**Product**
A life-size robotic golden arowana that swims like the living fish, with a display cradle on which it charges.

**Who needs it, and why**
- A rental firm supplies aquariums, shopping centres and fairs. Changing crews pack, launch and catch the fish every day, and visitors reach for it.

**Goals**
- Looks like an arowana at arm's length, at rest and moving. Movement opens no gap in its skin beyond 4 mm.
- Swims at 0.5 m/s and tips its nose 20° up or down, on command from the pool's edge.
- Curls its tail through at least 90° in a tight turn, and heels no more than 15° in doing so.
- Runs 6 hours on a charge.
- Notices walls ahead and on both sides, and takes pictures.
- Comes up by itself if power fails.
- Carries 0.1 kg of a customer's equipment.

**Hard use**
- Someone may hold the tail at full drive without breaking anything.
- Crews change damaged fins and skin on site with hand tools, with no new leak test.

**Limits**
- Fish 600 to 800 mm long, to fit a transport case of 800 × 300 × 300 mm inside.
- Fish no heavier than 5 kg in air, so that one person can lift it out.
- Fresh water at 10 to 30 °C, down to 4 m; IP68.
- Battery under 100 Wh, for air freight.
- Charges from the firm's existing 8.4 V, 5 A chargers, which have a four-pin M8 A-coded push-in plug, two pins a pole.

**Business**
- 100 a year.
- A premium product: looks and uptime come before cost, but tooling must suit the volume.
- The maker is a small builder of show and underwater robots. It has machining, sheet metal, printing, rubber work and electronics assembly, and suppliers for casting, plastics moulding, extrusion, forging, foam and coating.

---

**What the brief asks of the body**

A body with arowana proportions, 714 mm long over the tail fin, 108 mm wide and about 190 mm deep, encloses about 6.7 litres. If all of that were dry, the fish would have to weigh 6.7 kg to dive. The limit is 5 kg. So only the trunk's hull, a sensor cabin and the servo cases are dry; head and tail flood. I estimate 4.5 litres displaced, and trim the fish to about 20 g less than that. It then rises when the power goes.

The main loads are 0.04 MPa of water at 4 m, the beating tail, and a hand that holds the tail while a servo stalls.

**How many joints make a fish's curl**

Two joints would need 45° each for the 90° curl. A rigid nose that stays covered at 45° leaves an opening of 45° either side of straight ahead. The servo case, 14.5 mm to a side in a 50 mm radius, needs 45° + 17°. They collide. Three joints clear, but each seam kinks by 30° instead of 22.5°. I take four, at 336, 400, 476 and 540 mm from the snout. Ranges of ±35° (±30° at the last) leave room to beat within a turn.

A silicone sleeve over ribs would hide the seams best. At J1's full swing its flank stretches 52 × 0.61 = 32 mm over a 64 mm joint pitch. I estimate about 3 N m of resistance from a 1.5 mm sleeve, against 1.05 N m of steady torque. Rigid shells with ball-shaped noses under the lip ahead cost almost no torque. A 1.5 mm silicone skirt on each nose covers the last part of the swing, and folds where the servo case needs the room.

**Torque at the beat**

The tail fin, 0.1 m long and 0.146 m deep, carries π/4 × 1000 × 0.146² × 0.1 = 1.7 kg of water. At 0.8 Hz and ±75 mm it needs 1.7 × 0.075 × 25 = 3.2 N.

| Joint | Lever | Peak | RMS | Steady / stall |
|---|---|---|---|---|
| J1 | 0.326 m | 1.04 N m | 0.74 | 1.05 / 3.2 |
| J2 | 0.262 m | 0.84 N m | 0.59 | 0.65 / 2 |
| J3 | 0.186 m | 0.60 N m | 0.42 | 0.65 / 2 |
| J4 | 0.122 m | 0.39 N m | 0.28 | 0.65 / 2 |

The body and the other fins add water, partly out of step, so this needs a tank test. It must include water at 30 °C, as the acetal cases hold the servos' heat in and J2's 0.59 N m is close to its steady 0.65. Speed is no limit: even 26° of swing at 0.8 Hz peaks at 131°/s, and the servo gives 375°/s. Torque is. At 2 Hz the same ±75 mm would need 6.25 times as much, beyond J1's stall, so fast beats must be small.

**One sealed joint, four times**

Each joint is a standard digital servo in an acetal cup and cap, closed on a 1 mm O-ring. Two 688 bearings carry the output shaft, so the spline carries only torque. A 5 mm stub in an acetal bush carries the other end. Lifted out of the water, about 1.4 kg of tail hangs 0.14 m behind J1; over 57 mm between bearings and bush that is 1.9 / 0.057 = 33 N on each.

The shaft's 8 mm square is pressed into a 3 mm aluminium arm. A stall of 3.2 N m presses the square's corners at about 50 MPa, which 5052-H32 bears. Two dowels 21 mm apart pass the torque into the next case, at 3.2 / 0.021 = 152 N each. Arms are laser-cut, and all but the flat last pair are bent. At 400 cases a year, milled acetal needs no mould and gives true bearing and seal seats.

**Tipping the nose**

Driven pectoral fins would need two more shaft seals. They also sit close to the centre of buoyancy, so they have little lever to tip the fish, and none when it stands still. I move the battery instead. It rides on a brass table on two 6 mm rods; together they weigh 0.69 kg and travel ±25 mm. With the weight an estimated 9 mm under the buoyancy, tan a = 0.69 × 25 / (4.5 × 9), so a = 23°. Along that slope the table pulls with 0.69 × 9.81 × sin 23° = 2.6 N; the drive gives 6 N. Its Tr8 × 2 lead screw locks itself, so holding a pitch costs no power.

**Staying upright in a curl**

A curled tail moves its weight to one side. One float in the trunk would leave that moment standing, so every tail link carries foam of its own: ten floats of six shapes, milled from sheet or block.

**A hull that opens once**

A hull split lengthwise would need about 0.67 m of seal on a sculpted edge. A flat oval cover at the rear needs 0.37 m. Slider, tray and boards stand on it as a drawer. Twelve M3 screws enter an aluminium ring bedded in the hull with elastic adhesive, so no sealing thread is cut in resin.

Hull, head cover and shells are printed in resin, sealed and painted. At 100 a year, moulds for six large sculpted parts with undercuts would not pay. Fins and skirts must be soft and tear-resistant, so they do get simple two-part press moulds. Steel spines stiffen the fins.

**Power, sensors and leads**

Six 18650 cells give 74 Wh. At an estimated mean of 9 W they last 74 / 9 = 8.2 h. The charger's 5 A runs over two pins a pole, 2.5 A each on contacts rated 3 A. All four servos stalled draw 11.8 A, under the 15 A fuse; each servo also has a resettable fuse.

A camera sits behind each smoked eye. Infrared rangers look ahead and to both sides. Four 4.2 mm flexing leads leave the cover through glands, and three of them hang free under the joints. The second is clamped with 94 mm between its glands, so that it bends gently.

**Assembly and service**

The skeleton is built link by link on the hull cover, then slider and boards. The drawer slides into the hull and is tested under vacuum through the relief valve's port. Shells go on from behind, front one first, so the tabs that carry them get shorter or narrower toward the tail. Tail fin, dorsal and anal fins and paired fins follow. Trim plates in the head set the level, and belly plates set the weight; both are reached without opening the hull. The cradle is laser-cut acrylic, slotted and cemented.

**Check against the brief**

- Looks at arm's length: to be judged on a painted fish, at rest and swimming.
- Seams under 4 mm: missed at J1, where the 5 mm slits that let the skirt pass the root brackets show in a wide bend, 1 mm over the limit. Slits of 3.8 mm would leave the 3 mm brackets 0.4 mm a side, but the skirt would catch on the lower one from 26° of J1 on, short of the 35° it needs. How to set that bracket's bend further forward, or to shape the skirt's edge round it, must be worked out; the model doesn't have this yet. Elsewhere to be tested; I estimate 3.4 mm at the widest. A finger pushed in folds the skirt, so the tail must be stopped before the fish is caught. Visitors won't wait for that, so before any fish goes out each servo is set to half its stall torque, still above the peaks in the table, and to let go once its joint is blocked. The lips then press with up to 1 / 0.0265 = 38 N, at J4, to be tested on a dummy finger.
- 0.5 m/s: to be tested. 0.8 Hz × about 0.19 m of sweep at the fin's tip / 0.3 (Strouhal number) = 0.51 m/s, with almost nothing in hand. Half its stall torque leaves J2 only 1 − 0.84 = 0.16 N m for the water that body and other fins move, so the test must be run with that limit set. If it falls short, J2 needs the root joint's stronger servo, which fits the same case, and its 1.5 A resettable fuse.
- Pitch 20°: 23° by calculation; the 9 mm is to be tested.
- Curl 90°: met, 135°.
- Heel 15°: to be tested; estimate 12 to 13°.
- 6 hours: 8 by calculation; the mean power is to be tested.
- Walls and pictures: to be tested. Water absorbs infrared, so warning will be short. The rangers' reach in water must be set against the room the fish needs to turn.
- Command from the pool's edge: to be tested at 4 m, as water weakens radio.
- Surfacing without power: to be tested at 4 m, where hull and foam give a little. How many of the 20 ml in reserve that costs must be worked out first. The fish must be trimmed in each pool's own water: from 10 to 30 °C, 4.5 litres of water get 18 g lighter, nearly the whole 20 g. A leak of more than 20 ml sinks the fish.
- Payload 0.1 kg: met on weight, in exchange for the four belly plates (85 g together) and a trim shim in the head (about 26 g), 111 g in all. Without that shim the nose rises, so pitch with a payload is to be tested.
- Held tail: to be tested. With the whole fin held at its tip, its spring steel would see about 500 MPa at full stall. Held by the end of an outer 5 mm steel ray alone, 0.129 m behind J4, it would then see 15.5 N × 48 mm / 0.48 mm³ = 1,550 MPa and keep a bend. The servo's limit, half that torque, brings it to 775 MPa, under the 965 MPa at which full-hard 301 yields.
- Site repair: met for fins, head cover and tail shells, which are screwed or snapped on outside the seals. Missed for the trunk, whose skin is the hull. A loose skin over a smaller hull would cure it but cost dry room. The model has no such skin, and whether slider and boards still fit must be worked out first. Do you want that, or would a spare fish do while a trunk is mended?
- Size: met, 714 × about 260 × 248 mm over the fins.
- Mass: met only once the fish has drained, 4.5 kg. As it leaves the pool, head and tail still hold up to 6.7 − 4.5 = 2.2 kg of water, which takes it over 5 kg; larger drains, or a pause with the fish half out of the water, must be settled before release. With about 1.8 kg of cradle the set weighs 6.3 kg, to be checked by weighing.
- 4 m and IP68: to be tested. As a free ring, the hull's flank would see 0.04 × 71 × 19 = 54 N mm per mm, or 28 MPa where scale lines thin its 4 mm wall to 3.4 mm. Bulkhead and ring help by an unknown amount. The lines' notch effect and the flank's own bending inward add to the stress, and the resin's creep adds to that bending, so all of these must be calculated together before release.
- Battery under 100 Wh: met, 74 Wh.
- Charger: met, a four-pin M8 A socket with 5 / 2 = 2.5 A a pin, under its 3 A.
- Cost: not costed.

Wear points remain: the skirts rub where servo cases and root brackets fold them, and from 20 to 30° of J2 on, the second skirt's edge brushes the leads. Crews should inspect them, the leads with the shells off, as often as a long run in the tank shows to be needed.

design.py (build123d, millimetres) builds the pieces and their assembly, and ends with product, the parts list, where each made piece names the folder of its shop programs. Its other words: bodies: what moves as one, the first standing still; joins: how the copies of a body hold; joints: a tree, each at 0 in the pose drawn; after: joints that move first; loose: taken away before the rest moves; flexible: thin and springy; stops: copies that meet at the end of a range; loops: pins that close a linkage; couples: gears, screws, belts and cables; followers: pushed along until they touch; cables: drawn only; order: each copy with the way it comes from, and how far; show: about six seconds of the product at work; bends: pressed aside as the other moves; limbs: a latch, tab or flap that bends as part of its piece; yearly: how many are made in a year; spec: the ratings, loads, sizes and flows of such a product; drives: what moves each axis; tools: tool points with their payload; balances: it walks, flies, swims or balances; unit: two parts of one bought reducer or screw. Part 1 of 4:

FILE: design.py
"""Robotic golden arowana on its cradle: a dry hull with a pitch slider, and a flooded tail on four sealed servo joints."""

import math
from bisect import bisect
from functools import cache
from itertools import accumulate

from build123d import *


# ---------------------------------------------------------------- the fish's frame: x runs from the snout to the tail, z is up
NOSE_UP = 4  # as it lies on the cradle
FISH = Location((-2, 0, 204), (0, NOSE_UP, 0))
SIDES = (-1, 1)

# Skin: x, half width, belly
SKIN = [(0, 3, 36, 43), (5, 11, 24, 47), (15, 18, 4, 51), (30, 26, -18, 55), (50, 34, -39, 60), (75, 42, -57, 65), (105, 48, -69, 70),
        (150, 52, -79, 76), (200, 54, -87, 83), (260, 54, -94, 89), (310, 53, -97, 91), (355, 50, -98, 92), (420, 44, -96, 91),
        (485, 36, -90, 86), (520, 31, -82, 78), (548, 27, -70, 68), (575, 21, -52, 54), (595, 15, -39, 41), (612, 9, -32, 35)]
FULLNESS = 2.2  # of the sections; 2 would be an ellipse
HEAD_WALL, HULL_WALL, SHELL_WALL = 2.5, 4, 2.2
SCALE_FIRST, SCALE_PITCH, SCALE_ROWS, SCALE_BULGE = 176, 26, 7, 13
SCALE_CUT, LINE_CUT, GILL_CUT, MOUTH_CUT = (1.6, 0.6), (1.2, 0.5), (2.6, 1.2), (2.4, 1.2)  # width and depth of sculpted lines

# Head; lines on the skin are (x, z)
HEAD_SEAM, SEAM_GAP, BULKHEAD_X, BULKHEAD_T = 115, 0.3, 100, 5
MOUTH = [(6, 46), (11, 35), (19, 22), (30, 6), (42, -9), (51, -19)]
HEAD_LINES = [[(16, 49), (20, 35), (28, 21), (37, 9), (43, 0)],  # upper lip
              [(80, 27), (91, 26), (101, 23)], [(106, 47), (105, 20), (104, -10), (99, -34), (90, -47)],  # cheek plates
              [(44, -25), (62, -40), (76, -49), (86, -53)], [(64, -35), (76, -41), (86, -49)],  # lower jaw and throat plate
              [(65, 60), (72, 62.5), (81, 64.5), (92, 66.5)], [(65, 58), (72, 58.5), (80, 60), (89, 62.5)], [(95, 66), (97, 63.5), (104, 63), (113, 63)],  # crown plates
              [(33, 32), (36, 32.3), (39.5, 32.5)], [(34.5, 15), (37, 15), (40, 15.5)],  # creases ahead of the eye
              [(109, 52), (110.5, 50), (113, 48.5)]]  # rear temple plate
TEMPLE = [(91.5, 58.6), (97, 59.3), (103, 59.3), (109, 58.3), (111.5, 56.2), (109, 53.8), (103, 51), (97, 49), (92.5, 48.8), (90.3, 52), (90, 57.5)]
NAPE_LINES = [[(117, 62.5), (123, 62), (130, 62)], [(117, 48.5), (122, 51), (127, 55), (130, 59.5)]]  # the same plates, behind the seam
GILL = [(122, 68), (143, 57), (156, 34), (162, 8), (159, -18), (148, -42), (133, -57), (120, -63)]
EYE_AT, EYE_D, EYE_RING_D, EYE_BORE, EYE_RISE, EYE_RIM, EYE_RING_H, EYE_SINK = (59, 29), 32, 38, 27, 4, 3.5, 5, 5.5
BEZEL_AT, BEZEL_SIZE, BEZEL_WINDOW, BEZEL_T = (57, -2), (24, 17), (12, 7), 4
NOSTRIL_AT, JAW_PORT_AT, NOSTRIL_D = (24, 43), (44, -14), 7  # the port at the corner of the mouth is as large as the nostril
DRAIN_X, DRAIN_D, VENT_D = 96, 4, 3  # under the throat, and where air gathers in the crowns of head and shells
CHIN_Z, CHIN_WINDOW = 22, (18, 13)
HEAD_SCREW_AT, HEAD_SCREW_SEAT, HEAD_LUG_W = (63, 51), 11.1, 16
THROAT_SCREW_AT, THROAT_SINK, SPOT_FACE_D = (104, -66), 0.3, 6.5
BOND, LEAD_IN = 0.1, 0.3  # glue line; chamfer where a part is pushed in
EYE_SEAT, EYE_RING_EDGE, EYE_DOME_R = EYE_D + BOND, 1, (EYE_D ** 2 / 4 + EYE_RISE ** 2) / (2 * EYE_RISE)

# Sensor cabin, carrier and trim plates in the flooded head
CABIN_FRONT, CABIN_Z, CABIN_SIZE, CABIN_R, CABIN_WALL = 40, 15, (26, 62), 7, 2.5
CABIN_NOSE_X, CABIN_NOSE, CABIN_NOSE_R = 22, (20, 28), 4  # it holds the front ranger so near the chin window that its 35 degree cone is clear
CABIN_FLANGE, CABIN_FLANGE_T = (47, 72), 5
CABIN_SCREWS = [(s * 19, CABIN_Z + z) for s in SIDES for z in (-29, 0, 29)]
SIDE_WINDOW, FRONT_WINDOW, RANGER_WINDOW, WINDOW_T, WINDOW_R, WINDOW_SINK, WINDOW_PLAY = (22, 18), (17, 22), (26, 17), 1.5, 3, 0.6, 0.2
RANGER_FACE, RANGER_H, RANGER_PILOT = (7, 9), 5, 6.5
BAFFLE_T, BAFFLE_GAP, BAFFLE_HOLE, BAFFLE_PITCH = 1.5, 1, (4, 2), 3.6  # black foam, squeezed between ranger and window, parts emitter from receiver
POD_FACE, POD_L, POD_WALL, POD_LAND, POD_DUCT = 7.6, 24, 1.2, 2, 5  # a pod holds each side ranger square behind its bezel, that far under the skin
POD_FLOOR = WINDOW_SINK + BAFFLE_GAP + RANGER_H
CARRIER_FRONT, CARRIER_T, CARRIER_Z, CARRIER_FOOT = CABIN_FRONT + POD_FLOOR, 5, (5, 41), (19, 4)
TONGUE_FRONT, TONGUE_H = CABIN_NOSE_X + POD_FLOOR, 21  # the carrier's tongue reaches into the cabin's nose
CARRIER_SCREWS, CARRIER_PASS = [(s * 6, 11) for s in SIDES], (82, 25)  # the left camera's lead passes there
SENSOR_X, SENSOR_HOLES, SENSOR_BOARD_T = 59, 16, 1.2
HARNESS_D, HARNESS_HOLE = 4.2, (6.5, 33, 8)  # eleven cores; y, z and diameter of its hole in the bulkhead
TRIM_T, SHIM_T, TRIM_PLATES, TRIM_SHIMS, TRIM_NOTCH = 3.04, 1.21, 4, 2, (24.5, -22)  # these set the fish level; the belly plates set its weight
TRIM_FRONT = BULKHEAD_X - TRIM_PLATES * TRIM_T - TRIM_SHIMS * SHIM_T
TRIM_EDGE = [(39, 12), (35.5, -24), (23, -46), (0, -55)]
TRIM_STUDS, TRIM_STUD_L = [(s * 29.5, -24) for s in SIDES], 25
INSERT_D, INSERT_L = 4.6, 6

# Hull ring and cover, an oval of four arcs
OVAL_Z, OVAL_W, OVAL_H, OVAL_R = -2, 47.5, 83, 36  # middle, half width, half height, radius of the ends
COVER_X, COVER_RIM, COVER_SPIGOT, RING_T, RING_LAND, LEDGE_T = 284, 5, 4.5, 9.53, 11, 5
RING_X, RING_TAP, RING_EDGE = COVER_X - COVER_RIM - RING_T, 6, 0.8  # its threads are blind; its bore is chamfered at both ends, for the leads
RING_BOND, RING_PIP_D, RING_PLAY, RIM_PLAY = 0.5, 3, 0.25, 1  # the ring lies on pips, in a bed of elastic polyurethane adhesive; the cover's rim stands free
COVER_IN = COVER_X - COVER_RIM - COVER_SPIGOT
CORD, GROOVE = 2, (2.7, 1.5)  # O-rings of cover and cabin; width and depth of their grooves
COVER_GROOVE_IN, COVER_SCREW_IN, COVER_SCREW_COUNT = 7.8, 3.2, 12
COVER_GLANDS = [(-10.5, -65), (-10.5, -44.5), (10.5, -44.5), (10.5, -65)]  # a spanner passes between them
COVER_PLAY, COVER_TAP, COVER_GLAND_THREAD = 0.2, 6.4, 10
PRESSURE_AT, VALVE_AT, PORT_THREAD = (13, 54), (-13, 54), 10  # depth sensor and relief valve, M10
ROOT_W, ROOT_WEB, ROOT_SCREW_Y, ROOT_SCREW_IN = 50, 20, 19.5, 10.5  # the brackets' screws lie beside the first module, that far from its pads
KEEL_X, KEEL_SIZE, KEEL_Z = 158, (52, 38.1, 9.53), -67.5
BELLY_X, BELLY_PLATE, BELLY_PLATES, BELLY_STUD_PITCH = 236, (48, 25, 2.28), 4, 30  # a plate is 0.4% of the fish's buoyancy
BELLY_SINK, BELLY_PLAY, BELLY_STUD_L = 12, 0.5, 18  # the studs stay in the hull, and their nuts clamp any number of plates
STUD_BOSS = (INSERT_D + 8, INSERT_L + 6)
LEAD_EYES, FLANK_EYE, LEAD_EYE = [(x, turn) for turn in (0, 25) for x in (170, 246)], (150, 90), (6.5, 11, 4)  # they hold the fixed leads to roof and wall; bore, outside, length
AERIAL_AT, AERIAL_SIZE = (242, 34), (27, 17, 0.4)  # x and turn
SOCKET_AT, SOCKET_LEAN, SOCKET_HOLE, SOCKET_PANEL = (140, -77), 18, 10.2, 3  # M8 A panel socket, M10 x 0.75, rear mount
SOCKET_FLANGE, SOCKET_FACE, SOCKET_TAIL, GASKET_T = (13, 2), 4.2, 6, 0.8  # the gasket is 1 thick when free
SOCKET_NUT, SOCKET_WELL = (12, 2.5), 20  # the nut is outside, with room for a box spanner
PLUG_L, CHARGE_CABLE_D = 78, 5.5

# Tail joints: axis, range each way, radius of the ball, its length ahead of the axis, slant of the lip over it
JOINTS = [(336, 35, 50, 16.5, 0.18), (400, 35, 46.5, 18.5, 0.22), (476, 35, 37, 11.5, 0.2), (540, 30, 26.5, 3.5, 0.08)]
AXES, RIMS = [j[0] for j in JOINTS], [j[0] - j[3] for j in JOINTS]
LIP_AHEAD, LIP_STEP, LIP_R = 5, 3.2, 0.9
TAIL_RINGS = (596, 604, 612)
SHELL_VENTS = [None, 12, 3, 4.5]  # from each axis; the first shell rises to its rear edge

# A silicone skirt carries each ball on forward: it stays under the lip on the outside of a full bend, and gives way to the servo case on the inside
SKIRT_T, SKIRT_LAP, SKIRT_RING, SKIRT_ROOT, SKIRT_R = 1.5, 4, 4, 5, 6  # wall; least lap under the lip; width at back and belly; length of the thick root; corners
SKIRT_FLARES = [60, 43, 40, 31]  # from that angle ahead of the beam it runs straight on, so that it meets the case at a slant
SKIRT_SLITS = [(5, (-29.5, 39)), *[(1.5, (-34, 23.5, 44))] * 2, (1.5, (-39.5, 23.5))]  # width and heights; the first pair passes the root brackets, the others free flaps in the flanks
FOOT_IN, FOOT_L, FOOT_BARB, FOOT_PLAY = (1.5, 3), 4, 0.45, 0.05  # its foot lies that far inside the ball, in a groove of the rim
COLLAR_IN, COLLAR_L = 4, 5.5  # the rim is that thick back to the webs; on the last shell, for that length

# Servo module, about its own axis
SERVO_L, SERVO_W, SERVO_H, SERVO_R, SERVO_AXIS, SERVO_Z = 40.4, 20, 36.7, 1, 10.1, -17  # standard servo size
SPLINE_D, SPLINE_TEETH, SPLINE_TOP = 5.9, 25, 25.1  # standard 25-tooth servo spline
SERVO_MID, NEST_PLAY, NEST_R, NEST_FLOOR, RELIEF_D, RELIEF_IN = SERVO_AXIS - SERVO_L / 2, 0.1, 3.3, SERVO_Z - 0.3, 3.6, 1.4
CASE_W, CASE_FRONT, CASE_REAR, CASE_R = 29, -43.5, 19, 3
CUP_BOTTOM, CASE_SPLIT, CAP_TOP, BOSS_D, BOSS_TOP = -26, 7, 22, 25, 36.5
PAD_BOTTOM, PAD_TOP, PAD_END, CAP_PAD_END, CAP_PAD_R = -28, 37.5, -34.5, -28, 5
CASE_CORD, CASE_GROOVE, CASE_RING_X, CASE_RING_Y, CASE_RING_R = 1, (1.4, 0.75), (-33.8, 12.4), 12.3, 3.8
CASE_SCREWS, CASE_TAP = [(-38.5, 0), (15.8, 0)], 6
PAD_X, PAD_Y, HEAT_INSERT, HEAT_SEAT = -39, 9.5, (4, 5), 6.5  # M3 heat-set inserts
DOWEL_D, DOWEL_L, DOWEL_X, DOWEL_Y, DOWEL_IN = 3, 10, -32.5, 10.5, 7  # two carry the torque from the upper arm into the cap, two set the cap on the cup
DOWEL_PRESS, DOWEL_SLIP = DOWEL_D - 0.03, DOWEL_D + 0.02
GLAND_X, GLAND_THREAD, GLAND_HOLE, GLAND_WALL, GLAND_NUT, LEAD_D = -26, 8, 8.2, 5, (11, 2.5), 4.2
GLAND_RING, FLANGE_RING = (9.4, CASE_CORD), (12.5, 1.5)  # middle diameter and cord of the O-rings under the glands and the pressure sensor
BUFFER_X, BUFFER_SEAT, BUFFER_Z = -11.5, 14.6, SERVO_Z - 0.75 * FLANGE_RING[1]  # the larger ring also presses the servo against the cap
BEARING_Z, BEARING_D, BEARING_W, SEAL_D, SEAL_W = 22.5, 16, 5, 18, 4  # two bearings 688 and shaft seal 12 x 18 x 4
SHAFT_D, SHAFT_SHOULDER, SHAFT_LAND, SHAFT_HEAD = 8, (10, 0.4), 12, 11.2  # the seal's land never passes a bearing; a cone leads the lip onto it
SHAFT_BOTTOM, SHAFT_SQUARE, SHAFT_TOP = 21.6, 8, 40.3
SHAFT_SEAT, SHAFT_TAP, SPLINE_PILOT = SHAFT_D + 0.006, 8.2, (5.3, 5)  # k5; the pilot leaves room for the broach's chips
STUB_D, STUB_IN, STUB_OUT, STUB_COLLAR, STUB_SEAT = 5, 6.5, 5.5, (9, 0.9), (4.9, 7)
SEAL_Z = BEARING_Z + 2 * BEARING_W
CAP_BORES = [(BEARING_D - 2, CASE_SPLIT, BEARING_Z), (BEARING_D - 0.06, BEARING_Z, SEAL_Z), (SEAL_D, SEAL_Z, BOSS_TOP)]  # diameter, foot and top; the bearings stand on a shoulder, under the seal
BUSH_D, BUSH_FLANGE, BUSH_FLANGE_T, BUSH_L = 8, 12, 0.8, 4.2
BUSH_SEAT, BUSH_BORE = BUSH_D + 0.08, STUB_D + 0.15  # the bore closes by 0.08 as it is pressed in
ARM_T, ARM_BEND, ARM_W, ARM_END_W, HUB_R, HUB_SQUARE = 3.04, 3.1, 31, 28, 11, SHAFT_SQUARE - 0.02  # the square is pressed on
# The tabs get shorter or narrower toward the tail, so that each shell slides off over the links behind it
TAB_X, TAB_EDGE, TAB_R = -14, 4, 3.5  # outer faces
UPPER_TABS, LOWER_TABS = [(11.5, 28.5), (11.5, 19.5), (11.5, 10.5)], [(21, 10.5), (11.5, 19.5), (11.5, 10.5)]  # screws from the middle and from the pad, by link
SERVO_LANES = [(), (-60,), (-58, -58), (-52, -63.5, -63.5)]  # heights of each servo's lead, link by link forward
LEAD_BEND = 3.2  # the radius of a lead's bends, in diameters
SLACK_BEND, LANE_ASIDE = 5, 5  # the second servo's short lead hangs in a bend of that many diameters; the two from behind pass that far to its right
WEB_X, WEB_T, WEB_EDGE, WEB_R, CABLE_ROOM, CABLE_FOOT = TAB_X + ARM_T, 4.5, 4.8, 1.25, 24, -72  # the leads swing under the tabs, in windows with round edges

# Floats carry each link's weight, so that the fish stays upright in a turn
FLOAT_T, FLOAT_PLAY, FLOAT_R, FLOAT_SLOT = 25, 0.8, 5, ARM_W + 1
FLOAT_SPANS = [(-68, 90), (-85, 83), (-68, 63)]  # foot and top, by link
FLOAT_SLOTS = [[(-80, 71)], [(-68, 62)] * 2, [(-62.5, 53), (-51, 53)]]  # foot and top, by link and row
# Width, foot and top of the windows: for the module and the leads that swing, and for the flaps of the next skirt
FLOAT_WINDOWS = [[(51, -80, 50)], [(47, PAD_BOTTOM, 25), (50, -38, 49)], [(47, PAD_BOTTOM, 25), (43, -40, 27)]]
FLOAT_SHIFT = 7  # a half goes in that far off its place
END_FLOAT_X, END_FLOAT_STEPS, END_FLOAT_HORNS, END_FLOAT_SLOT = -5, 7, 3, (12, -36, 45.5)  # from the last axis; steps over and under the module; width, foot and top, for the fin block
END_FLOAT_GAP = 31.5  # from its front to the gap for the fins' keys

# Fin block and blade, from the last axis
BLOCK_X, BLOCK_W, BLOCK_SCREWS, BLOCK_TAP, REBATE_X, REBATE_Z = (21, 43), 10, (26, 36), 7, 29, (-15, 19)
BLADE_T, BLADE_X, BLADE_Z, BLADE_SCREW_X, BLADE_SCREW_Z, BLADE_SEAT = 0.76, (30, 90), (-14, 18), 36, (-6, 10), 6.5
FINGER_L, FINGER_W, FINGER_TURNS = 64, 5, (-52, -26, 0, 26, 52)
BLADE_PAD_X, BLADE_PAD_Z = REBATE_X + 2, (BLADE_Z[0] + 2, BLADE_Z[1] - 2)  # the shell's pad on the blade

# Pitch slider and boards
SLIDER_X, SLIDER_TRAVEL, SLIDER_Z, ROD_Y, ROD_D, ROD_X = 186, 25, -39, 16, 6, (105, 235)
DRAWER_PLAY, CLIP = 2, (4, 9, 0.7)  # nothing of the drawer lands before its seal; groove, outside and thickness of the rods' E-clips
SCREW_X, SCREW_L, SCREW_LEAD, NUT_D, NUT_FLANGE, NUT_FLANGE_T, NUT_PCD = 115, 100, 2, 10.2, 22, 3.5, 16  # Tr8 x 2 screw and nut
TABLE_L, TABLE_W, TABLE_Z, TABLE_LIP, LUG_X, LUG_W, LUG_BOTTOM = 74, 56, (-29, -23), 2.8, (-30, -6), 46, -49.5
TABLE_TOP, NUT_SEAT, NUT_TAP, SCREW_D = TABLE_Z[1] + 3, NUT_D + 0.1, 6, 8
PILOT, SMALL_PILOT = (2.5, 8.5), 1.9  # for tapping screws 2.9 and 2.2
BATTERY = (68, 56, 38)  # six 18650 cells
TIE_X, TIE_W, TIE_T = (0, 24), 4.8, 1.2
FLOOR_Z, FLOOR_W, END_PLATE_X, END_PLATE_W = (-55, -51), 46, (113, 119), 46
MOTOR_X, MOTOR_WALL, MOTOR_SCREWS, COUPLING_X, COUPLING_D, COUPLING_L = 229.5, 2.5, 9, 207, 14, 18  # N20 gear motor
POST_X, POST_Y, FRAME_SCREW_Z = 260, (15, 23), (-27, 4)
END_SCREWS = [(s * 3.6, -51) for s in SIDES]
SWITCH_Y, SWITCH_REACH, SWITCH_HOLES, SWITCH_T, SWITCH_SLOT = 16.5, 6.1, 6.5, 5.8, (3.6, 2)  # it switches at 6.4 and bears 5.8; the slots set it
SWITCH_CASE, SWITCH_TOP, PLUNGER_X, PLUNGER_D = (12.8, 6.5), 5, -1.5, 1.6
LEVER_AT, LEVER_L, LEVER_W, LEVER_LIFT, LEVER_SWING = (-5.4, 5.3, SWITCH_T / 2), 10.8, 3.2, 12.5, 10.5
STOP_W, STOP_TOP, END_PLAY = 15, -47, 0.2  # the table's stops; what screw and coupling give before a knock reaches the frame
TRAY_Z, TRAY_W, TRAY_BOSS = (20, 23), 54, 4
POWER_LEAD_D, SIGNAL_LEAD_D = 2.4, 1.5
# The drawer's own leads snap into keyholes in the tray's edges, which keep them inside the ring's bore: x, y, lead
TRAY_CLIPS = {"thermistor": (210.5, 30, SIGNAL_LEAD_D), "plus": (215.5, 30, POWER_LEAD_D), "minus": (220.5, 30, POWER_LEAD_D),
              "front switch": (121, -25, SIGNAL_LEAD_D), "rear switch": (255, -25, SIGNAL_LEAD_D)}
TRAY_EAR, CLIP_THROAT = (17, 32.3), 0.75  # length and reach of the ear for the pack's leads; a throat's share of its lead
LOOP_X, LOOP_Y, LOOP_Z, LOOP_R, LOOP_PITCH = 160, 31.2, 0.7, 14.3, 3.5  # middle of the loops in which the pack's leads roll; the outer one's radius
TIE_POST, POST_SIZE, SMALL_TIE = (171, -26.7), (7, 2.6, 4.9), (2.5, 1)  # the charge leads are tied to it: length, thickness and height over its eye; the tie's section
TRAY_SCREWS = [(x, s * sum(POST_Y) / 2) for x in (sum(END_PLATE_X) / 2, (POST_X + COVER_IN) / 2) for s in SIDES]
BOARD_T, BOARD_CORNER, STANDOFF_H = 1.6, 2, 15
POWER_X, POWER_SIZE, CONTROL_X, CONTROL_SIZE = 190, (124, 50), 170, (84, 44)
BOARD_SCREW_X, BOARD_SCREW_Y = (132, 208, 248), 18
POWER_Z = TRAY_Z[1] + TRAY_BOSS
CONTROL_Z = POWER_Z + BOARD_T + STANDOFF_H
POWER_PLUGS = {"servo 1": (232, -17), "servo 2": (245, -7), "servo 3": (245, 7), "servo 4": (232, 17), "battery": (218, 7), "charge": (218, -16), "link": (132, 0)}
CONTROL_PLUGS = {"link": (132, 0), "sensors": (147, 16), "slider": (206, 0), "pressure": (197, 16), "front switch": (146, -16), "rear switch": (196, -16), "aerial": (182, 7.5),
                 "thermistor": (186, 16)}

# Fins, in their own planes. Thicknesses
FIN_T, FIN_ROOT_T, KEY_BARB, KEY_PLAY, FIN_GAP = 2.6, 5, 0.7, 0.1, 1.2
STEEL_T, STEEL_RAY_W, STEEL_REACH, SPINE_W = 0.61, (3, 2), 0.8, 9  # width at root and tip; share of the silicone ray's length
SPINE_RISE, KEYING_D, TANG_BARE, TANG_SLOT = FIN_GAP + 2.2, 4, 1.5, 1.1  # the silicone keys through the holes; a tang stands that far out of its key, into the mould
PIN_D, PIN_PITCH, PIN_END = 1.5, 30, 3  # pairs of mould pins centre every steel ray at that pitch or less, and leave small holes
DORSAL = [(464, 91), (491, 100), (523, 106), (560, 107), (600, 103), (632, 95), (651, 83), (646, 70), (630, 56), (606, 44)]
ANAL = [(415, -97), (433, -118), (454, -133), (482, -140), (519, -141), (551, -135), (592, -121), (622, -97), (637, -71), (633, -54), (606, -40)]
# Outline, column of the skin's table, rays, and where the first and the last one end on the rim
RIDGE_FINS = {"Dorsal": (DORSAL, 2, 12, 0.2, 0.84), "Anal": (ANAL, 1, 16, 0.16, 0.89)}
# These fins have a spine on each shell that they stand on, and fold in a band of plain silicone over each joint's axis. Rays with steel in them, by shell
RIDGE_STEEL, FOLD_W = {"Dorsal": {2: (0, 2), 3: (6, 8, 10)}, "Anal": {1: (0, 1), 2: (4, 6), 3: (10, 12, 14)}}, 12
END_KEY_X, END_KEY, END_TANG_L, END_PAD = {1: 445, 3: 577}, (12, 7), 8, (17, 6, 10)  # barbed keys of the fins' ends, by shell; length and depth; the shell's pad
TANG_X, TANG_L, TANG_DEPTH, TANG_SCREW, TANG_PLAY, TANG_PAD_W = 504, 36, 12.5, (10, 8.5), 0.3, 17  # screws from the middle and under the skin
TAIL_FIN_X = TAIL_RINGS[-1]  # the tail fin and its blade are drawn from here
TAIL_FIN = [(0, 33), (21, 48), (43, 65), (62, 73), (79, 65), (92, 45), (100, 10), (102, -25), (96, -54), (82, -70), (65, -73), (42, -61), (20, -43), (0, -30)]
TAIL_STUMP = [(0, 7.5, -31, 34), (10, 4.6, -33, 36), (22, 2.5, -35, 38), (42, 1.6, -36, 39)]  # x, half width, belly, back
PECTORAL_AT, PECTORAL_DROOP, PECTORAL_KEY = (160, 38, -60), 38, (20, 2.5, 6, 38, 9)  # key: middle, turn, length, depth
PECTORAL = [[(0, 2), (15, 23), (33, 49), (52, 74), (74, 94), (97, 108), (121, 116)], [(121, 116), (111, 103), (103, 84), (96, 63), (91, 47)],
            [(91, 47), (79, 33), (68, 17)], [(68, 17), (54, 11), (39, 6)]]
PECTORAL_RAYS = [((5 + 5 * k, 4 + 0.6 * k), tip, 2.2) for k, tip in enumerate([(62, 79), (104, 106), (101, 90), (96, 74), (91, 59), (86, 46), (73, 31)])]
PECTORAL_STEEL, PAIRED_STEEL_W, PECTORAL_TANG_L = {1: 24, 4: 17, 6: 9}, (4, 2), 30  # rays and where they leave the tang
PELVIC_AT, PELVIC_DROOP, PELVIC_KEY, PELVIC_PAD_Z = (294, 12.5, -94.2), 36, (1, 0, 2, 30, 9), -85.5
PELVIC = [[(1, 3), (16, 8.7), (30, 13.7), (44, 19.5), (72, 33), (107, 49)], [(107, 49), (99, 34), (86, 18)], [(86, 18), (60, 9), (40, 4.5), (15, 1)]]
PELVIC_RAYS, PELVIC_TANG_L = [((6, 1.6), (92, 30), 2.4), ((36, 12.5), (96, 40), 1.8), ((44, 7.6), (83, 20), 1.8)], 22  # the first one has steel in it

# Cradle, on the table
ACRYLIC_T, FOOT_H, BASE_X, BASE_AXES = 8, 10, 380, (320, 124)
BASE_TOP = FOOT_H + ACRYLIC_T
FEET = [(BASE_X + a * 150, b * 68) for a in SIDES for b in SIDES]
RAIL_Y, RAIL_X, RAIL_LOW, RAIL_ENDS = 41, (100, 554), 46, (92, 86)
NOTCH_PLAY = 0.3  # each side of a saddle, as the sheet's thickness strays by 0.35 and the cut by 0.1
# Saddles: x of the front face, half width, top, foot of the notch in the rail, half width and foot of the slot, half width of the seat, lean of the horn, room for the skin
SADDLES = {"front": (128, 49, 139, 81, 16, 69, 36, 0.8, 0.1), "middle": (312, 58, 126, 35, 26, 62, 44, 0.3, 3.6), "rear": (526, 49, 136, 75, 7, 26, 25, 0.3, 2)}
PAD_T = 4
LIFT, UNPLUG = 130, 20


# ================================================================ the skin
def along(rows, x):
    """The sizes at x, on smooth curves through the rows that never overshoot them."""
    k = min(max(bisect([r[0] for r in rows], x) - 1, 0), len(rows) - 2)
    rate = lambda i, c: (rows[i + 1][c] - rows[i][c]) / (rows[i + 1][0] - rows[i][0])

    def slope(i, c):
        p, q = rate(max(i - 1, 0), c), rate(min(i, len(rows) - 2), c)
        return 2 * p * q / (p + q) if p * q > 0 else 0

    h = rows[k + 1][0] - rows[k][0]
    t = (x - rows[k][0]) / h
    return tuple((1 + 2 * t) * (1 - t) ** 2 * rows[k][c] + t * (1 - t) ** 2 * h * slope(k, c) + t * t * (3 - 2 * t) * rows[k + 1][c]
                 + t * t * (t - 1) * h * slope(k + 1, c) for c in (1, 2, 3))


def skin(x):
    return along(SKIN, x)


def inside(size, wall):
    """The sizes of the room within a wall."""
    def room(x):
        slopes = [b - a for a, b in zip(size(x - 0.5), size(x + 0.5))]
        return tuple(v + way * wall * math.hypot(1, s) for v, way, s in zip(size(x), (-1, 1, -1), slopes))
    return room


def spot(size, x, turn, side=-1):
    """A point of the section at x: turn is 0 on the back and 180 on the belly."""
    w, low, high = size(x)
    s, c = math.sin(math.radians(turn)), math.cos(math.radians(turn))
    r = (abs(s) ** FULLNESS + abs(c) ** FULLNESS) ** (-1 / FULLNESS)
    return Vector(x, side * w * r * s, (low + high) / 2 + (high - low) / 2 * r * c)


def turn_at(size, x, z):
    w, low, high = size(x)
    c = (2 * z - low - high) / (high - low)
    return math.degrees(math.atan2((1 - abs(c) ** FULLNESS) ** (1 / FULLNESS), c))


def outward(size, x, turn, side=-1):
    across = spot(size, x, turn + 0.5, side) - spot(size, x, turn - 0.5, side)
    lengthwise = spot(size, x + 0.3, turn, side) - spot(size, x - 0.3, turn, side)
    return across.cross(lengthwise).normalized() * -side


def seat(at, side):
    """The plane that touches the skin at (x, z)."""
    turn = turn_at(skin, *at)
    normal = outward(skin, at[0], turn, side)
    return Plane(spot(skin, at[0], turn, side), x_dir=Vector(0, 0, 1).cross(normal), z_dir=normal)


def on_wall(x, turn, side=-1):
    """The plane that touches the inside of the hull there; its z points inward."""
    room = inside(skin, HULL_WALL)
    inward = -outward(room, x, turn, side)
    return Plane(spot(room, x, turn, side), x_dir=Vector(1, 0, 0) - inward * inward.X, z_dir=inward)


def section(size, x):
    step = size(x)[0] * math.pi / 12
    return Wire([Edge.make_spline([spot(size, x, 15 * k, s) for k in range(13)], [Vector(0, s * step, 0), Vector(0, -s * step, 0)],
                                  parameters=list(range(13)), scale=False) for s in SIDES])


def body(size, x0, x1, step=12, crowd=1):
    """The solid from x0 to x1; crowd above 1 sets the sections closer at the front."""
    count = max(round((x1 - x0) / step), 3)
    return Solid.make_loft([section(size, x0 + (x1 - x0) * (k / count) ** crowd) for k in range(count + 1)])


def chisel(size, path, cut, side):
    """The tool for a line in the skin along path, a list of (x, turn)."""
    width, depth = cut
    points, rings = [spot(size, x, turn, side) for x, turn in path], []
    for k, (x, turn) in enumerate(path):
        out = outward(size, x, turn, side)
        aft = (points[min(k + 1, len(path) - 1)] - points[max(k - 1, 0)]).cross(out).normalized() * side
        rings.append(Wire.make_polygon([points[k] - out * depth, *(points[k] + out * depth / 2 + aft * s * 0.75 * width for s in SIDES)]))
    return Solid.make_loft(rings)


def drawn(line, cut, step=6):
    """Tools for a line of (x, z) on both flanks."""
    curve = Edge.make_spline([Vector(x, z) for x, z in line])
    count = max(round(curve.length / step), 3)
    path = [(p.X, turn_at(skin, p.X, p.Y)) for p in (curve @ (k / count) for k in range(count + 1))]
    return [chisel(skin, path, cut, s) for s in SIDES]


def round_girth(x, share):
    """The turn at that share of the way from the back to the belly."""
    points = [spot(skin, x, 5 * k) for k in range(37)]
    run = [0, *accumulate((b - a).length for a, b in zip(points, points[1:]))]
    s = abs(share) * run[-1]
    k = min(bisect(run, s) - 1, 35)
    return math.copysign(5 * (k + (s - run[k]) / (run[k + 1] - run[k])), share)


@cache
def scale_edges():
    """The rear edge of each scale of one flank, as (x, turn); every other row stands half a pitch further aft."""
    edges = []
    for row in range(SCALE_ROWS):
        for tip in range(SCALE_FIRST - SCALE_PITCH * 3 // 2 + row % 2 * SCALE_PITCH // 2, TAIL_RINGS[0] + SCALE_PITCH, SCALE_PITCH):
            reach = 0.9 if tip < AXES[2] else 0.85  # short of the scales ahead
            arc = [(tip - SCALE_BULGE * u * u, (row + u) / SCALE_ROWS) for u in (reach * k / 12 for k in range(-12, 13))]
            edges.append((row, [(x, round_girth(min(x, TAIL_RINGS[0]), share)) for x, share in arc]))
    return edges


def scales(size, within):
    """Tools for the scales' edges, as far as they lie where within(point) holds."""
    tools = []
    for row, edge in scale_edges():
        runs = [[]]
        for x, turn in edge:
            if within(x, lambda: spot(size, x, turn)):
                runs[-1].append((x, turn))
            elif runs[-1]:
                runs.append([])
        for run in (r for r in runs if len(r) > 4):
            count = max(len(run) // 4, 2)
            path = [run[round(k * (len(run) - 1) / count)] for k in range(count + 1)]
            tools += [chisel(size, path, SCALE_CUT, s) for s in (SIDES if row else (-1,))]
    return tools


def lip(k, y):
    """Where the shell ahead of joint k ends."""
    return AXES[k] - LIP_AHEAD - JOINTS[k][4] * abs(y)


def behind_lip(k):
    corners = [(lip(k, y), y) for y in (-70, 0, 70)] + [(AXES[k] + 20, 70), (AXES[k] + 20, -70)]
    return Solid.extrude(Face(Wire.make_polygon([(x, y, -120) for x, y in corners])), (0, 0, 240))


def round_lip(shell, k):
    """The shell ahead of joint k, with both edges of its lip rounded."""
    on_lip = lambda e: e.length > 20 and all(abs((p := e @ t).X - lip(k, p.Y)) < 0.01 for t in (0.2, 0.5, 0.8))
    return shell.fillet(LIP_R, shell.edges().filter_by(on_lip))


def ball_size(k):
    """Sizes of the ball about joint k, and of the flare in which its skirt ends."""
    axis, _, radius, *_ = JOINTS[k]
    _, low, high = skin(axis - LIP_AHEAD)
    mid, half = (low + high) / 2, (high - low) / 2 - LIP_STEP

    def size(x):
        ahead = (axis - x) / radius
        turn = min(math.asin(min(ahead, 1)), math.radians(SKIRT_FLARES[k]))
        share = (1 - ahead * math.sin(turn)) / math.cos(turn)
        return radius * share, mid - half * share, mid + half * share
    return size


@cache
def shell_size(k):
    """Sizes of the shell behind joint k: a ball under the lip ahead, a slight waist where that lip sweeps, then the skin."""
    axis, swing, radius, nose, slant = JOINTS[k]
    rows = [(x, *ball_size(k)(x)) for x in (axis - (nose + 3) * n / 4 for n in range(4, -1, -1))]
    _, _, low, high = rows[-1]
    swept = math.radians(swing + 2) - math.atan(slant) - math.asin(LIP_AHEAD / radius)
    waist = axis + radius * math.sin(swept)
    w, waist_low, waist_high = skin(waist)
    rows.append((waist, min(w, radius * math.cos(swept)), max(low - 2.5, waist_low), min(high + 2.5, waist_high)))
    rows += [(x, *skin(x)) for x in range(round(waist) + 18, TAIL_RINGS[-1], 9)]
    return lambda x: along(rows, x)


def rim_size(k, inset):
    """Sizes of the front rim of the shell behind joint k, moved in by inset."""
    w, low, high = ball_size(k)(RIMS[k])
    return w - inset, low + inset, high - inset


def rim_plug(k, *steps):
    """A solid through copies of that rim; each step is (distance behind it, inset)."""
    return Solid.make_loft([section(lambda x: rim_size(k, inset), RIMS[k] + behind) for behind, inset in steps], ruled=True)


def skirt_foot(k, play=0):
    """The barbed ring at a skirt's root; with play, its groove."""
    outer, inner, barb_x, end = FOOT_IN[0] - play, FOOT_IN[1] + play, FOOT_L / 2 - play, FOOT_L + 4 * play
    with BuildPart() as foot:
        add([rim_plug(k, (-play, outer), (barb_x, outer)), rim_plug(k, (barb_x, outer - FOOT_BARB), (end, outer + LEAD_IN))])
        add(rim_plug(k, (-1, inner), (end + 1, inner)), mode=Mode.SUBTRACT)
    return foot.part


def across(x):
    """The plane across the fish at x; its sketches are drawn in (y, z)."""
    return Plane.YZ.offset(x)


def slab(x, y, z):
    return Solid.make_box(x[1] - x[0], y[1] - y[0], z[1] - z[0], Plane((x[0], y[0], z[0])))


def peg(d, start, way, length):
    return Solid.make_cylinder(d / 2, length, Plane(start, z_dir=way))


def oval(inset=0):
    """The outline of hull ring and cover, moved in by inset."""
    side_r = (OVAL_W ** 2 + (OVAL_H - OVAL_R) ** 2 - OVAL_R ** 2) / (2 * (OVAL_W - OVAL_R))
    meet = Vector(side_r - OVAL_W, OVAL_H - OVAL_R).normalized() * (OVAL_R - inset) + Vector(0, OVAL_H - OVAL_R)
    p = lambda y, z: Vector(y, OVAL_Z + z)
    return Wire([Edge.make_three_point_arc(p(s * meet.X, s * meet.Y), p(0, s * (OVAL_H - inset)), p(-s * meet.X, s * meet.Y)) for s in SIDES]
                + [Edge.make_three_point_arc(p(s * meet.X, meet.Y), p(s * (OVAL_W - inset), 0), p(s * meet.X, -meet.Y)) for s in SIDES])


def oval_plate(inset, x0, x1):
    return Solid.extrude(across(x0) * Face(oval(inset)), (x1 - x0, 0, 0))


@cache
def cover_screws():
    """(y, z) of the cover's screws, evenly spaced from the top."""
    line = oval(COVER_SCREW_IN)
    top = line.param_at_point((0, OVAL_Z + OVAL_H - COVER_SCREW_IN, 0))
    return [(round(p.X, 2), round(p.Y, 2)) for p in (line @ ((top + k / COVER_SCREW_COUNT) % 1) for k in range(COVER_SCREW_COUNT))]


# ================================================================ fins
def fin_key(length, depth, play=0, out=4):
    """A barbed root along x that enters toward -y; with play, its socket."""
    neck, barb = FIN_ROOT_T / 2 + play, depth * 0.55 - play
    half = [(out, neck), (-barb, neck), (-barb, neck + KEY_BARB), (-barb - 0.6, neck + KEY_BARB), (-depth - play, neck - KEY_BARB)]
    corners = [(-length / 2 - play, y, z) for y, z in half + [(y, -z) for y, z in half[::-1]]]
    return Solid.extrude(Face(Wire.make_polygon(corners)), (length + 2 * play, 0, 0))


def key_socket(length, depth, tang_l):
    """Room for a barbed key and for the bare end of its tang."""
    half = tang_l / 2 + KEY_PLAY
    return fin_key(length, depth, KEY_PLAY, 8) + slab((-half, half), (-depth - TANG_BARE - 2 * KEY_PLAY, 0), (-TANG_SLOT / 2, TANG_SLOT / 2))


def key_place(key):
    return Location((key[0], key[1], 0), (0, 0, key[2]))


def ridge_seat(name, k=2):
    """Where a tang of the dorsal or anal fin enters shell k, in that fin's plane; y points outward, the same way for all of a fin's tangs."""
    column, x = RIDGE_FINS[name][1], END_KEY_X.get(k, TANG_X)
    z0, z1 = (shell_size(2)(TANG_X + s * TANG_L / 2)[column] for s in SIDES)
    return Location((x, shell_size(k)(x)[column], 0), (0, 0, math.degrees(math.atan2(z1 - z0, TANG_L)) + 180 * (column == 1)))


def paired_fin(at, droop, side):
    """The place of a pectoral or pelvic fin: x aft, y outward and down."""
    span = Vector(0, side * math.cos(math.radians(droop)), -math.sin(math.radians(droop)))
    return Plane((at[0], side * at[1], at[2]), x_dir=(1, 0, 0), z_dir=Vector(1, 0, 0).cross(span)).location


def ray(root, tip, root_r, short=3):
    way = (tip - root).normalized()
    return Solid.make_cone(root_r, FIN_T / 2 + 0.25, (tip - root).length - short, Plane(root, x_dir=way.cross(Vector(0, 0, 1)), z_dir=way))


def steel_line(root, tip, end_x=math.inf):
    """Root and tip of the steel in a silicone ray; it ends at end_x at the latest."""
    root, tip = Vector(root), Vector(tip)
    return root, root + (tip - root) * min(STEEL_REACH, (end_x - root.X) / (tip.X - root.X))


def steel_ray(root, tip, start, widths, hand):
    """The four corners of a steel ray that leaves its spine that far along; hand says which side comes first."""
    way = (tip - root).normalized()
    aside, ends = Vector(-way.Y, way.X) * hand / 2, (root + way * start, tip)
    return [ends[k] + aside * widths[k] * s for k, s in ((0, 1), (1, 1), (1, -1), (0, -1))]


def mould_pins(lines, start):
    """The pins that hold each steel ray in the middle of the mould, from that far along it to its tip."""
    pins = []
    for root, tip in lines:
        way, span = (tip - root).normalized(), (tip - root).length - PIN_END - start
        count = math.ceil(span / PIN_PITCH)
        pins += [peg(PIN_D, root + way * (start + span * n / count) - Vector(0, 0, FIN_ROOT_T), (0, 0, 1), 2 * FIN_ROOT_T) for n in range(count + 1)]
    return pins


def steel_comb(corners, keying_holes, screw_holes=()):
    """Spine, rays and tang of a fin in one piece of spring steel, with every corner rounded."""
    corners = [Vector(c) for c in corners]
    corners = [b for a, b, c in zip(corners[-1:] + corners, corners, corners[1:] + corners) if (b - a).get_angle(c - b) > 1]
    with BuildPart() as comb:
        with BuildSketch(Plane.XY.offset(-STEEL_T / 2)) as outline:
            with BuildLine():
                Polyline(*corners, close=True)
            make_face()
            fillet(outline.vertices(), 0.8)
            for d, place in [(KEYING_D, p) for p in keying_holes] + [(3.4, p) for p in screw_holes]:
                with Locations(place):
                    Circle(d / 2, mode=Mode.SUBTRACT)
        extrude(amount=STEEL_T, dir=(0, 0, 1))
    return comb.part


def cast_round(skin_part, steel):
    with BuildPart() as fin:
        add(skin_part)
        add(steel, mode=Mode.SUBTRACT)
    return fin.part


def ridge_root(name, rise):
    """Points of the dorsal or anal fin's root, that far off the back or belly."""
    edge, column, *_ = RIDGE_FINS[name]
    xs = [edge[0][0] + (edge[-1][0] - edge[0][0]) * k / 10 for k in range(1, 11)]
    return [Vector(x, skin(x)[column] + (2 * column - 3) * rise) for x in xs]


def ridge_rays(name):
    edge, _, count, first, last = RIDGE_FINS[name]
    rim, foot = Edge.make_spline([Vector(p) for p in edge]), Edge.make_spline(ridge_root(name, FIN_GAP + 2.6))
    return [(foot @ (0.02 + 0.92 * k / (count - 1)), rim @ (first + (last - first) * k / (count - 1))) for k in range(count)]


def ridge_steel(name, k):
    """The steel rays that stand on shell k; they end short of the fold over the next joint."""
    rays, fold = ridge_rays(name), [*AXES, math.inf][k + 1] - FOLD_W / 2
    return [steel_line(*rays[n], fold) for n in RIDGE_STEEL[name][k]]


def ridge_skin(name):
    """Dorsal or anal fin: a web with slanted rays, on a thick root that follows the back or belly."""
    with BuildPart() as fin:
        with BuildSketch():
            with BuildLine():
                rim = Spline(*RIDGE_FINS[name][0])
                foot = Spline(*ridge_root(name, FIN_GAP + 1))
                Line(rim @ 0, foot @ 0)
                Line(rim @ 1, foot @ 1)
            make_face()
        extrude(amount=FIN_T / 2, both=True)
        with BuildSketch():
            with BuildLine():
                low, high = (Spline(a - Vector(2, 0), *rest, b - (b - rest[-1]) / 5) for a, *rest, b in (ridge_root(name, FIN_GAP + h) for h in (0, 4.5)))
                Line(low @ 0, high @ 0)
                Line(low @ 1, high @ 1)
            make_face()
        extrude(amount=FIN_ROOT_T / 2, both=True)
        add([ray(root, tip, 2.2, 4) for root, tip in ridge_rays(name)])
        add([ridge_seat(name, k) * fin_key(*END_KEY) for k in RIDGE_STEEL[name] if k in END_KEY_X])
        add(mould_pins([line for k in RIDGE_STEEL[name] for line in ridge_steel(name, k)], SPINE_W), mode=Mode.SUBTRACT)
    return fin.part


def ridge_spine(name, k):
    """The steel that stands on shell k. Its tang is screwed to the third shell; on the others it stiffens a barbed key."""
    column, rays, screwed = RIDGE_FINS[name][1], ridge_steel(name, k), k not in END_KEY_X
    hand, place = 2 * column - 3, ridge_seat(name, k)
    half, depth = (TANG_L / 2, TANG_DEPTH) if screwed else (END_TANG_L / 2, END_KEY[1] + TANG_BARE)
    on_tang = lambda along_x, out: (place * Pos(hand * along_x, out)).position
    rise = lambda p: hand * (p.Y - skin(p.X)[column])
    shoulder = lambda x, high=SPINE_RISE: on_tang(x, (high - rise(on_tang(x, 0))) / (rise(on_tang(x, 1)) - rise(on_tang(x, 0))))
    corners, middles = [], []
    for root, tip in rays:
        way, slope = (tip - root).normalized(), Vector(1, skin(root.X + 0.5)[column] - skin(root.X - 0.5)[column]).normalized()
        start = SPINE_W / abs(slope.cross(way).Z)
        corners += steel_ray(root, tip, start, STEEL_RAY_W, hand)
        middles.append(root + way * start / 2)
    corners.append(shoulder(half, SPINE_W) if screwed else root + slope * STEEL_RAY_W[0] * 2)
    corners += [shoulder(half), on_tang(half, -depth), on_tang(-half, -depth), shoulder(-half), rays[0][0]]
    return steel_comb(corners, [(a + b) / 2 for a, b in zip(middles, middles[1:])], [on_tang(s * TANG_SCREW[0], -TANG_SCREW[1]) for s in SIDES if screwed])


def make_dorsal_spine():
    return ridge_spine("Dorsal", 2)


def make_rear_dorsal_spine():
    return ridge_spine("Dorsal", 3)


def make_front_anal_spine():
    return ridge_spine("Anal", 1)


def make_anal_spine():
    return ridge_spine("Anal", 2)


def make_rear_anal_spine():
    return ridge_spine("Anal", 3)


def make_dorsal_fin():
    return cast_round(ridge_skin("Dorsal"), [make_dorsal_spine(), make_rear_dorsal_spine()])


def make_anal_fin():
    return cast_round(ridge_skin("Anal"), [make_front_anal_spine(), make_anal_spine(), make_rear_anal_spine()])


def side_fin(edges, key, rays, steel):
    """Pectoral or pelvic fin; one piece serves both flanks. Where the key reaches ahead of the fin, it runs out into the skin."""
    start, root_x = -key[3] / 2, edges[0][0][0] - key[0]
    with BuildPart() as fin:
        with BuildSketch():
            with BuildLine():
                for edge in edges:
                    Spline(*edge)
                Line(edges[-1][-1], edges[0][0])
            make_face()
        extrude(amount=FIN_T / 2, both=True)
        add([ray(Vector(root), Vector(tip), r, 0) for root, tip, r in rays])
        add(key_place(key) * fin_key(*key[3:], out=5.5))
        if start < root_x:
            with BuildSketch(key_place(key)):
                Polygon((start, 0), (root_x + 3, 5.5), (start, 5.5), align=None)
            extrude(amount=FIN_ROOT_T, both=True, mode=Mode.SUBTRACT)
        add(mould_pins([steel_line(*rays[n][:2]) for n in steel], PIN_PITCH / 2), mode=Mode.SUBTRACT)
    return fin.part


def side_spine(key, tang_l, corners, heel):
    """Rays on a tang that stiffens the key; its rear edge rises to heel."""
    depth = key[4] + TANG_BARE
    on_tang = lambda x, y: (key_place(key) * Pos(x, y)).position
    return steel_comb(corners + [on_tang(s * tang_l / 2, y) for s, y in ((1, heel), (1, -depth), (-1, -depth), (-1, -0.5))], [on_tang(s * tang_l / 5, -depth / 2) for s in SIDES])


def pectoral_skin():
    return side_fin(PECTORAL, PECTORAL_KEY, PECTORAL_RAYS, PECTORAL_STEEL)


def make_pectoral_spine():
    rays = [steel_ray(*steel_line(*PECTORAL_RAYS[n][:2]), start, PAIRED_STEEL_W, 1) for n, start in PECTORAL_STEEL.items()]
    return side_spine(PECTORAL_KEY, PECTORAL_TANG_L, [p for r in rays for p in r], 3)


def make_pectoral_fin():
    return cast_round(pectoral_skin(), make_pectoral_spine())


def pelvic_skin():
    return side_fin(PELVIC, PELVIC_KEY, PELVIC_RAYS, [0])


def make_pelvic_spine():
    """One ray, which runs from the tang through the fin's neck."""
    *corners, _ = steel_ray(*steel_line(*PELVIC_RAYS[0][:2]), 0, PAIRED_STEEL_W, 1)
    return side_spine(PELVIC_KEY, PELVIC_TANG_L, corners, 1.2)


def make_pelvic_fin():
    return cast_round(pelvic_skin(), make_pelvic_spine())


BLADE_PALM = Vector(AXES[3] - TAIL_FIN_X + BLADE_X[1], sum(BLADE_Z) / 2)


def make_fin_blade():
    """Spring steel tang and rays of the tail fin, in the fin's plane; the silicone keys through its large holes."""
    axis, high = AXES[3] - TAIL_FIN_X, BLADE_Z[1] - BLADE_Z[0]
    x0, palm = axis + BLADE_X[0], BLADE_PALM
    with BuildPart() as blade:
        with BuildSketch(Plane.XY.offset(-BLADE_T / 2)) as outline:
            with Locations(palm):
                Rectangle(palm.X - x0, high, align=(Align.MAX, Align.CENTER))
                Circle(high / 2)
            with Locations(*[Location(palm, turn) * Pos(X=FINGER_L / 2) for turn in FINGER_TURNS]):
                SlotOverall(FINGER_L, FINGER_W)
            fillet([v for v in outline.vertices() if v.X > palm.X + 1 and abs((Vector(v) - palm).length - high / 2) < 0.01], 1)
            fillet(outline.vertices().group_by(Axis.X)[0], 4)
            with Locations(*[(axis + BLADE_SCREW_X, z) for z in BLADE_SCREW_Z]):
                Circle(1.7, mode=Mode.SUBTRACT)
            with Locations(palm):
                with GridLocations(1, 14, 1, 2):
                    Circle(3, mode=Mode.SUBTRACT)
        extrude(amount=BLADE_T)
    return blade.part

def tail_fin_skin():
    hub = Vector(-22, 1.5)  # the rays fan out from here
    with BuildPart() as fin:
        with BuildSketch():
            with BuildLine():
                rim = Spline(*TAIL_FIN)
                Line(rim @ 1, rim @ 0)
            make_face()
        extrude(amount=FIN_T / 2, both=True)
        tips = [rim @ (0.19 + 0.62 * k / 16) for k in range(17)]
        add([ray(hub + (tip - hub).normalized() * 41, tip, 2.2) for tip in tips])
        add(Plane.XZ.location.inverse() * body(lambda x: along(TAIL_STUMP, x), 0, TAIL_STUMP[-1][0], 6))
        add(mould_pins([(BLADE_PALM, BLADE_PALM + Vector(FINGER_L, 0).rotate(Axis.Z, turn)) for turn in FINGER_TURNS], FINGER_L / 2), mode=Mode.SUBTRACT)
    return fin.part


def make_tail_fin():
    return cast_round(tail_fin_skin(), make_fin_blade())


# ================================================================ head, hull and tail shells
SOCKET = Plane((SOCKET_AT[0], 0, SOCKET_AT[1]), x_dir=(0, 1, 0), z_dir=(-math.sin(math.radians(SOCKET_LEAN)), 0, -math.cos(math.radians(SOCKET_LEAN))))
BULKHEAD_INSERTS = CABIN_SCREWS + CARRIER_SCREWS + TRIM_STUDS
THROAT = [seat(THROAT_SCREW_AT, s).offset(-THROAT_SINK) for s in SIDES]
THROAT_INSERTS = [p.offset(THROAT_SINK - HEAD_WALL - SEAM_GAP - 0.5) for p in THROAT]
BELLY_WAY = Vector(1, 0, skin(BELLY_X + 0.5)[1] - skin(BELLY_X - 0.5)[1])
BELLY = Plane((BELLY_X, 0, skin(BELLY_X)[1]), x_dir=BELLY_WAY, z_dir=(BELLY_WAY.Z, 0, -1)).offset(-BELLY_SINK)  # roof of the plates' recess; z points down
BELLY_STUDS = [BELLY.location * Pos(X=s * BELLY_STUD_PITCH / 2) for s in SIDES]
AERIAL = on_wall(*AERIAL_AT, 1).offset(1.5)
TANG_SEATS = [Plane.XZ.location * ridge_seat(name) for name in RIDGE_FINS]  # their z points to the left
END_SEATS = {(name, k): Plane.XZ.location * ridge_seat(name, k) for name, shells in RIDGE_STEEL.items() for k in shells if k in END_KEY_X}
TANG_SCREWS = [p * Location((s * TANG_SCREW[0], -TANG_SCREW[1], STEEL_T / 2), (180, 0, 0)) for p in TANG_SEATS for s in SIDES]  # on the cheek; z points to the right


def make_head_cover():
    x, z = HEAD_SCREW_AT
    with BuildPart() as pads:  # behind eyes, bezels and screws
        for s in SIDES:
            with BuildSketch(seat(EYE_AT, s).offset(-EYE_SINK - 2)):
                Circle(EYE_RING_D / 2 + 2)
            with BuildSketch(seat(BEZEL_AT, s).offset(-BEZEL_T - 2)):
                SlotOverall(BEZEL_SIZE[0] + 4, BEZEL_SIZE[1] + 4)
            extrude(amount=10)
            add(peg(9, (x, s * (HEAD_LUG_W / 2 + BOND), z), (0, s, 0), 25))
    with BuildPart() as head:
        add(body(skin, 0, HEAD_SEAM - SEAM_GAP, 6, 1.6))
        add(body(inside(skin, HEAD_WALL), 5, HEAD_SEAM + 1, 7, 1.4) - pads.part, mode=Mode.SUBTRACT)
        add(drawn(MOUTH, MOUTH_CUT) + drawn(TEMPLE, LINE_CUT, 1.5) + [tool for line in HEAD_LINES for tool in drawn(line, LINE_CUT)], mode=Mode.SUBTRACT)
        for s in SIDES:
            eye, bezel, nostril = seat(EYE_AT, s), seat(BEZEL_AT, s), seat(NOSTRIL_AT, s)
            with BuildSketch(eye.offset(-EYE_SINK)):
                Circle(EYE_RING_D / 2 + BOND)
            with BuildSketch(bezel.offset(-BEZEL_T)):
                SlotOverall(BEZEL_SIZE[0] + 2 * BOND, BEZEL_SIZE[1] + 2 * BOND)
            with BuildSketch(eye.offset(-9)):
                Circle(EYE_BORE / 2)
            with BuildSketch(bezel.offset(-9)):
                SlotOverall(BEZEL_SIZE[0] - 5, BEZEL_SIZE[1] - 5)
            with BuildSketch(nostril.offset(-6), seat(JAW_PORT_AT, s).offset(-6)):  # the head floods through nostrils, jaw ports and chin
                Circle(NOSTRIL_D / 2)
            extrude(amount=10, mode=Mode.SUBTRACT)
            add([peg(3.4, (x, 0, z), (0, s, 0), 40), peg(SPOT_FACE_D, (x, s * HEAD_SCREW_SEAT, z), (0, s, 0), 30)], mode=Mode.SUBTRACT)
        with BuildSketch(across(0)):
            with Locations((0, CHIN_Z)):
                SlotOverall(*CHIN_WINDOW)
        extrude(amount=22, mode=Mode.SUBTRACT)
        add([peg(DRAIN_D, (DRAIN_X, 0, 0), (0, 0, -1), 80), peg(VENT_D, (BULKHEAD_X - VENT_D / 2 - 0.5, 0, 0), (0, 0, 1), 80)], mode=Mode.SUBTRACT)
        add([peg(d, p.origin, p.z_dir * way, 5) for p in THROAT for d, way in ((3.4, -1), (SPOT_FACE_D, 1))], mode=Mode.SUBTRACT)
    return head.part


def make_eye_ring():
    with BuildPart() as ring:
        with BuildSketch(Plane.XZ):
            r, out, bore, top = EYE_SEAT / 2, EYE_RING_D / 2, EYE_BORE / 2, EYE_RING_H
            Polygon((bore, 0), (out - LEAD_IN, 0), (out, LEAD_IN), (out, top - EYE_RING_EDGE), (out - EYE_RING_EDGE, top), (r + LEAD_IN, top), (r, top - LEAD_IN),
                    (r, top - EYE_RIM), (bore, top - EYE_RIM), align=None)
        revolve(axis=Axis.Z)
    return ring.part


def make_eye():
    r = EYE_D / 2
    with BuildPart() as eye:
        with BuildSketch(Plane.XZ):
            with BuildLine():
                Polyline((0, EYE_RIM + EYE_RISE), (0, 0), (r, 0), (r, EYE_RIM))
                RadiusArc((0, EYE_RIM + EYE_RISE), (r, EYE_RIM), EYE_DOME_R)
            make_face()
        revolve(axis=Axis.Z)
    return eye.part


def make_sensor_bezel():
    with BuildPart() as bezel:
        with BuildSketch():
            SlotOverall(*BEZEL_SIZE)
        extrude(amount=BEZEL_T + 0.4)
        chamfer(bezel.edges().group_by(Axis.Z)[-1], 0.5)
        with BuildSketch(Plane.XY.offset(1.5)):
            SlotOverall(BEZEL_SIZE[0] - 4, BEZEL_SIZE[1] - 4)
        extrude(amount=BEZEL_T, mode=Mode.SUBTRACT)
        with BuildSketch():
            RectangleRounded(*BEZEL_WINDOW, 1.5)
        extrude(amount=BEZEL_T, mode=Mode.SUBTRACT)
    return bezel.part


def insert_seat(place, sunk=0):
    """The blind hole of a bonded insert, below z = 0 of that place."""
    return place * peg(INSERT_D + BOND, (0, 0, sunk), (0, 0, -1), sunk + INSERT_L + 0.5)


def lead_eye(x, turn):
    """The middle of an eye on the inside of the hull."""
    return on_wall(x, turn).offset(LEAD_EYE[0] / 2 + 0.75).origin


def lead_eyes(d):
    """Rings or bores of the eyes: lengthwise under the roof, upright on the flank."""
    ways = [(p, Vector(1, 0, 0)) for p in LEAD_EYES] + [(FLANK_EYE, Vector(0, 0, 1))]
    return [peg(d, lead_eye(*p) - way * LEAD_EYE[2] / 2, way, LEAD_EYE[2]) for p, way in ways]
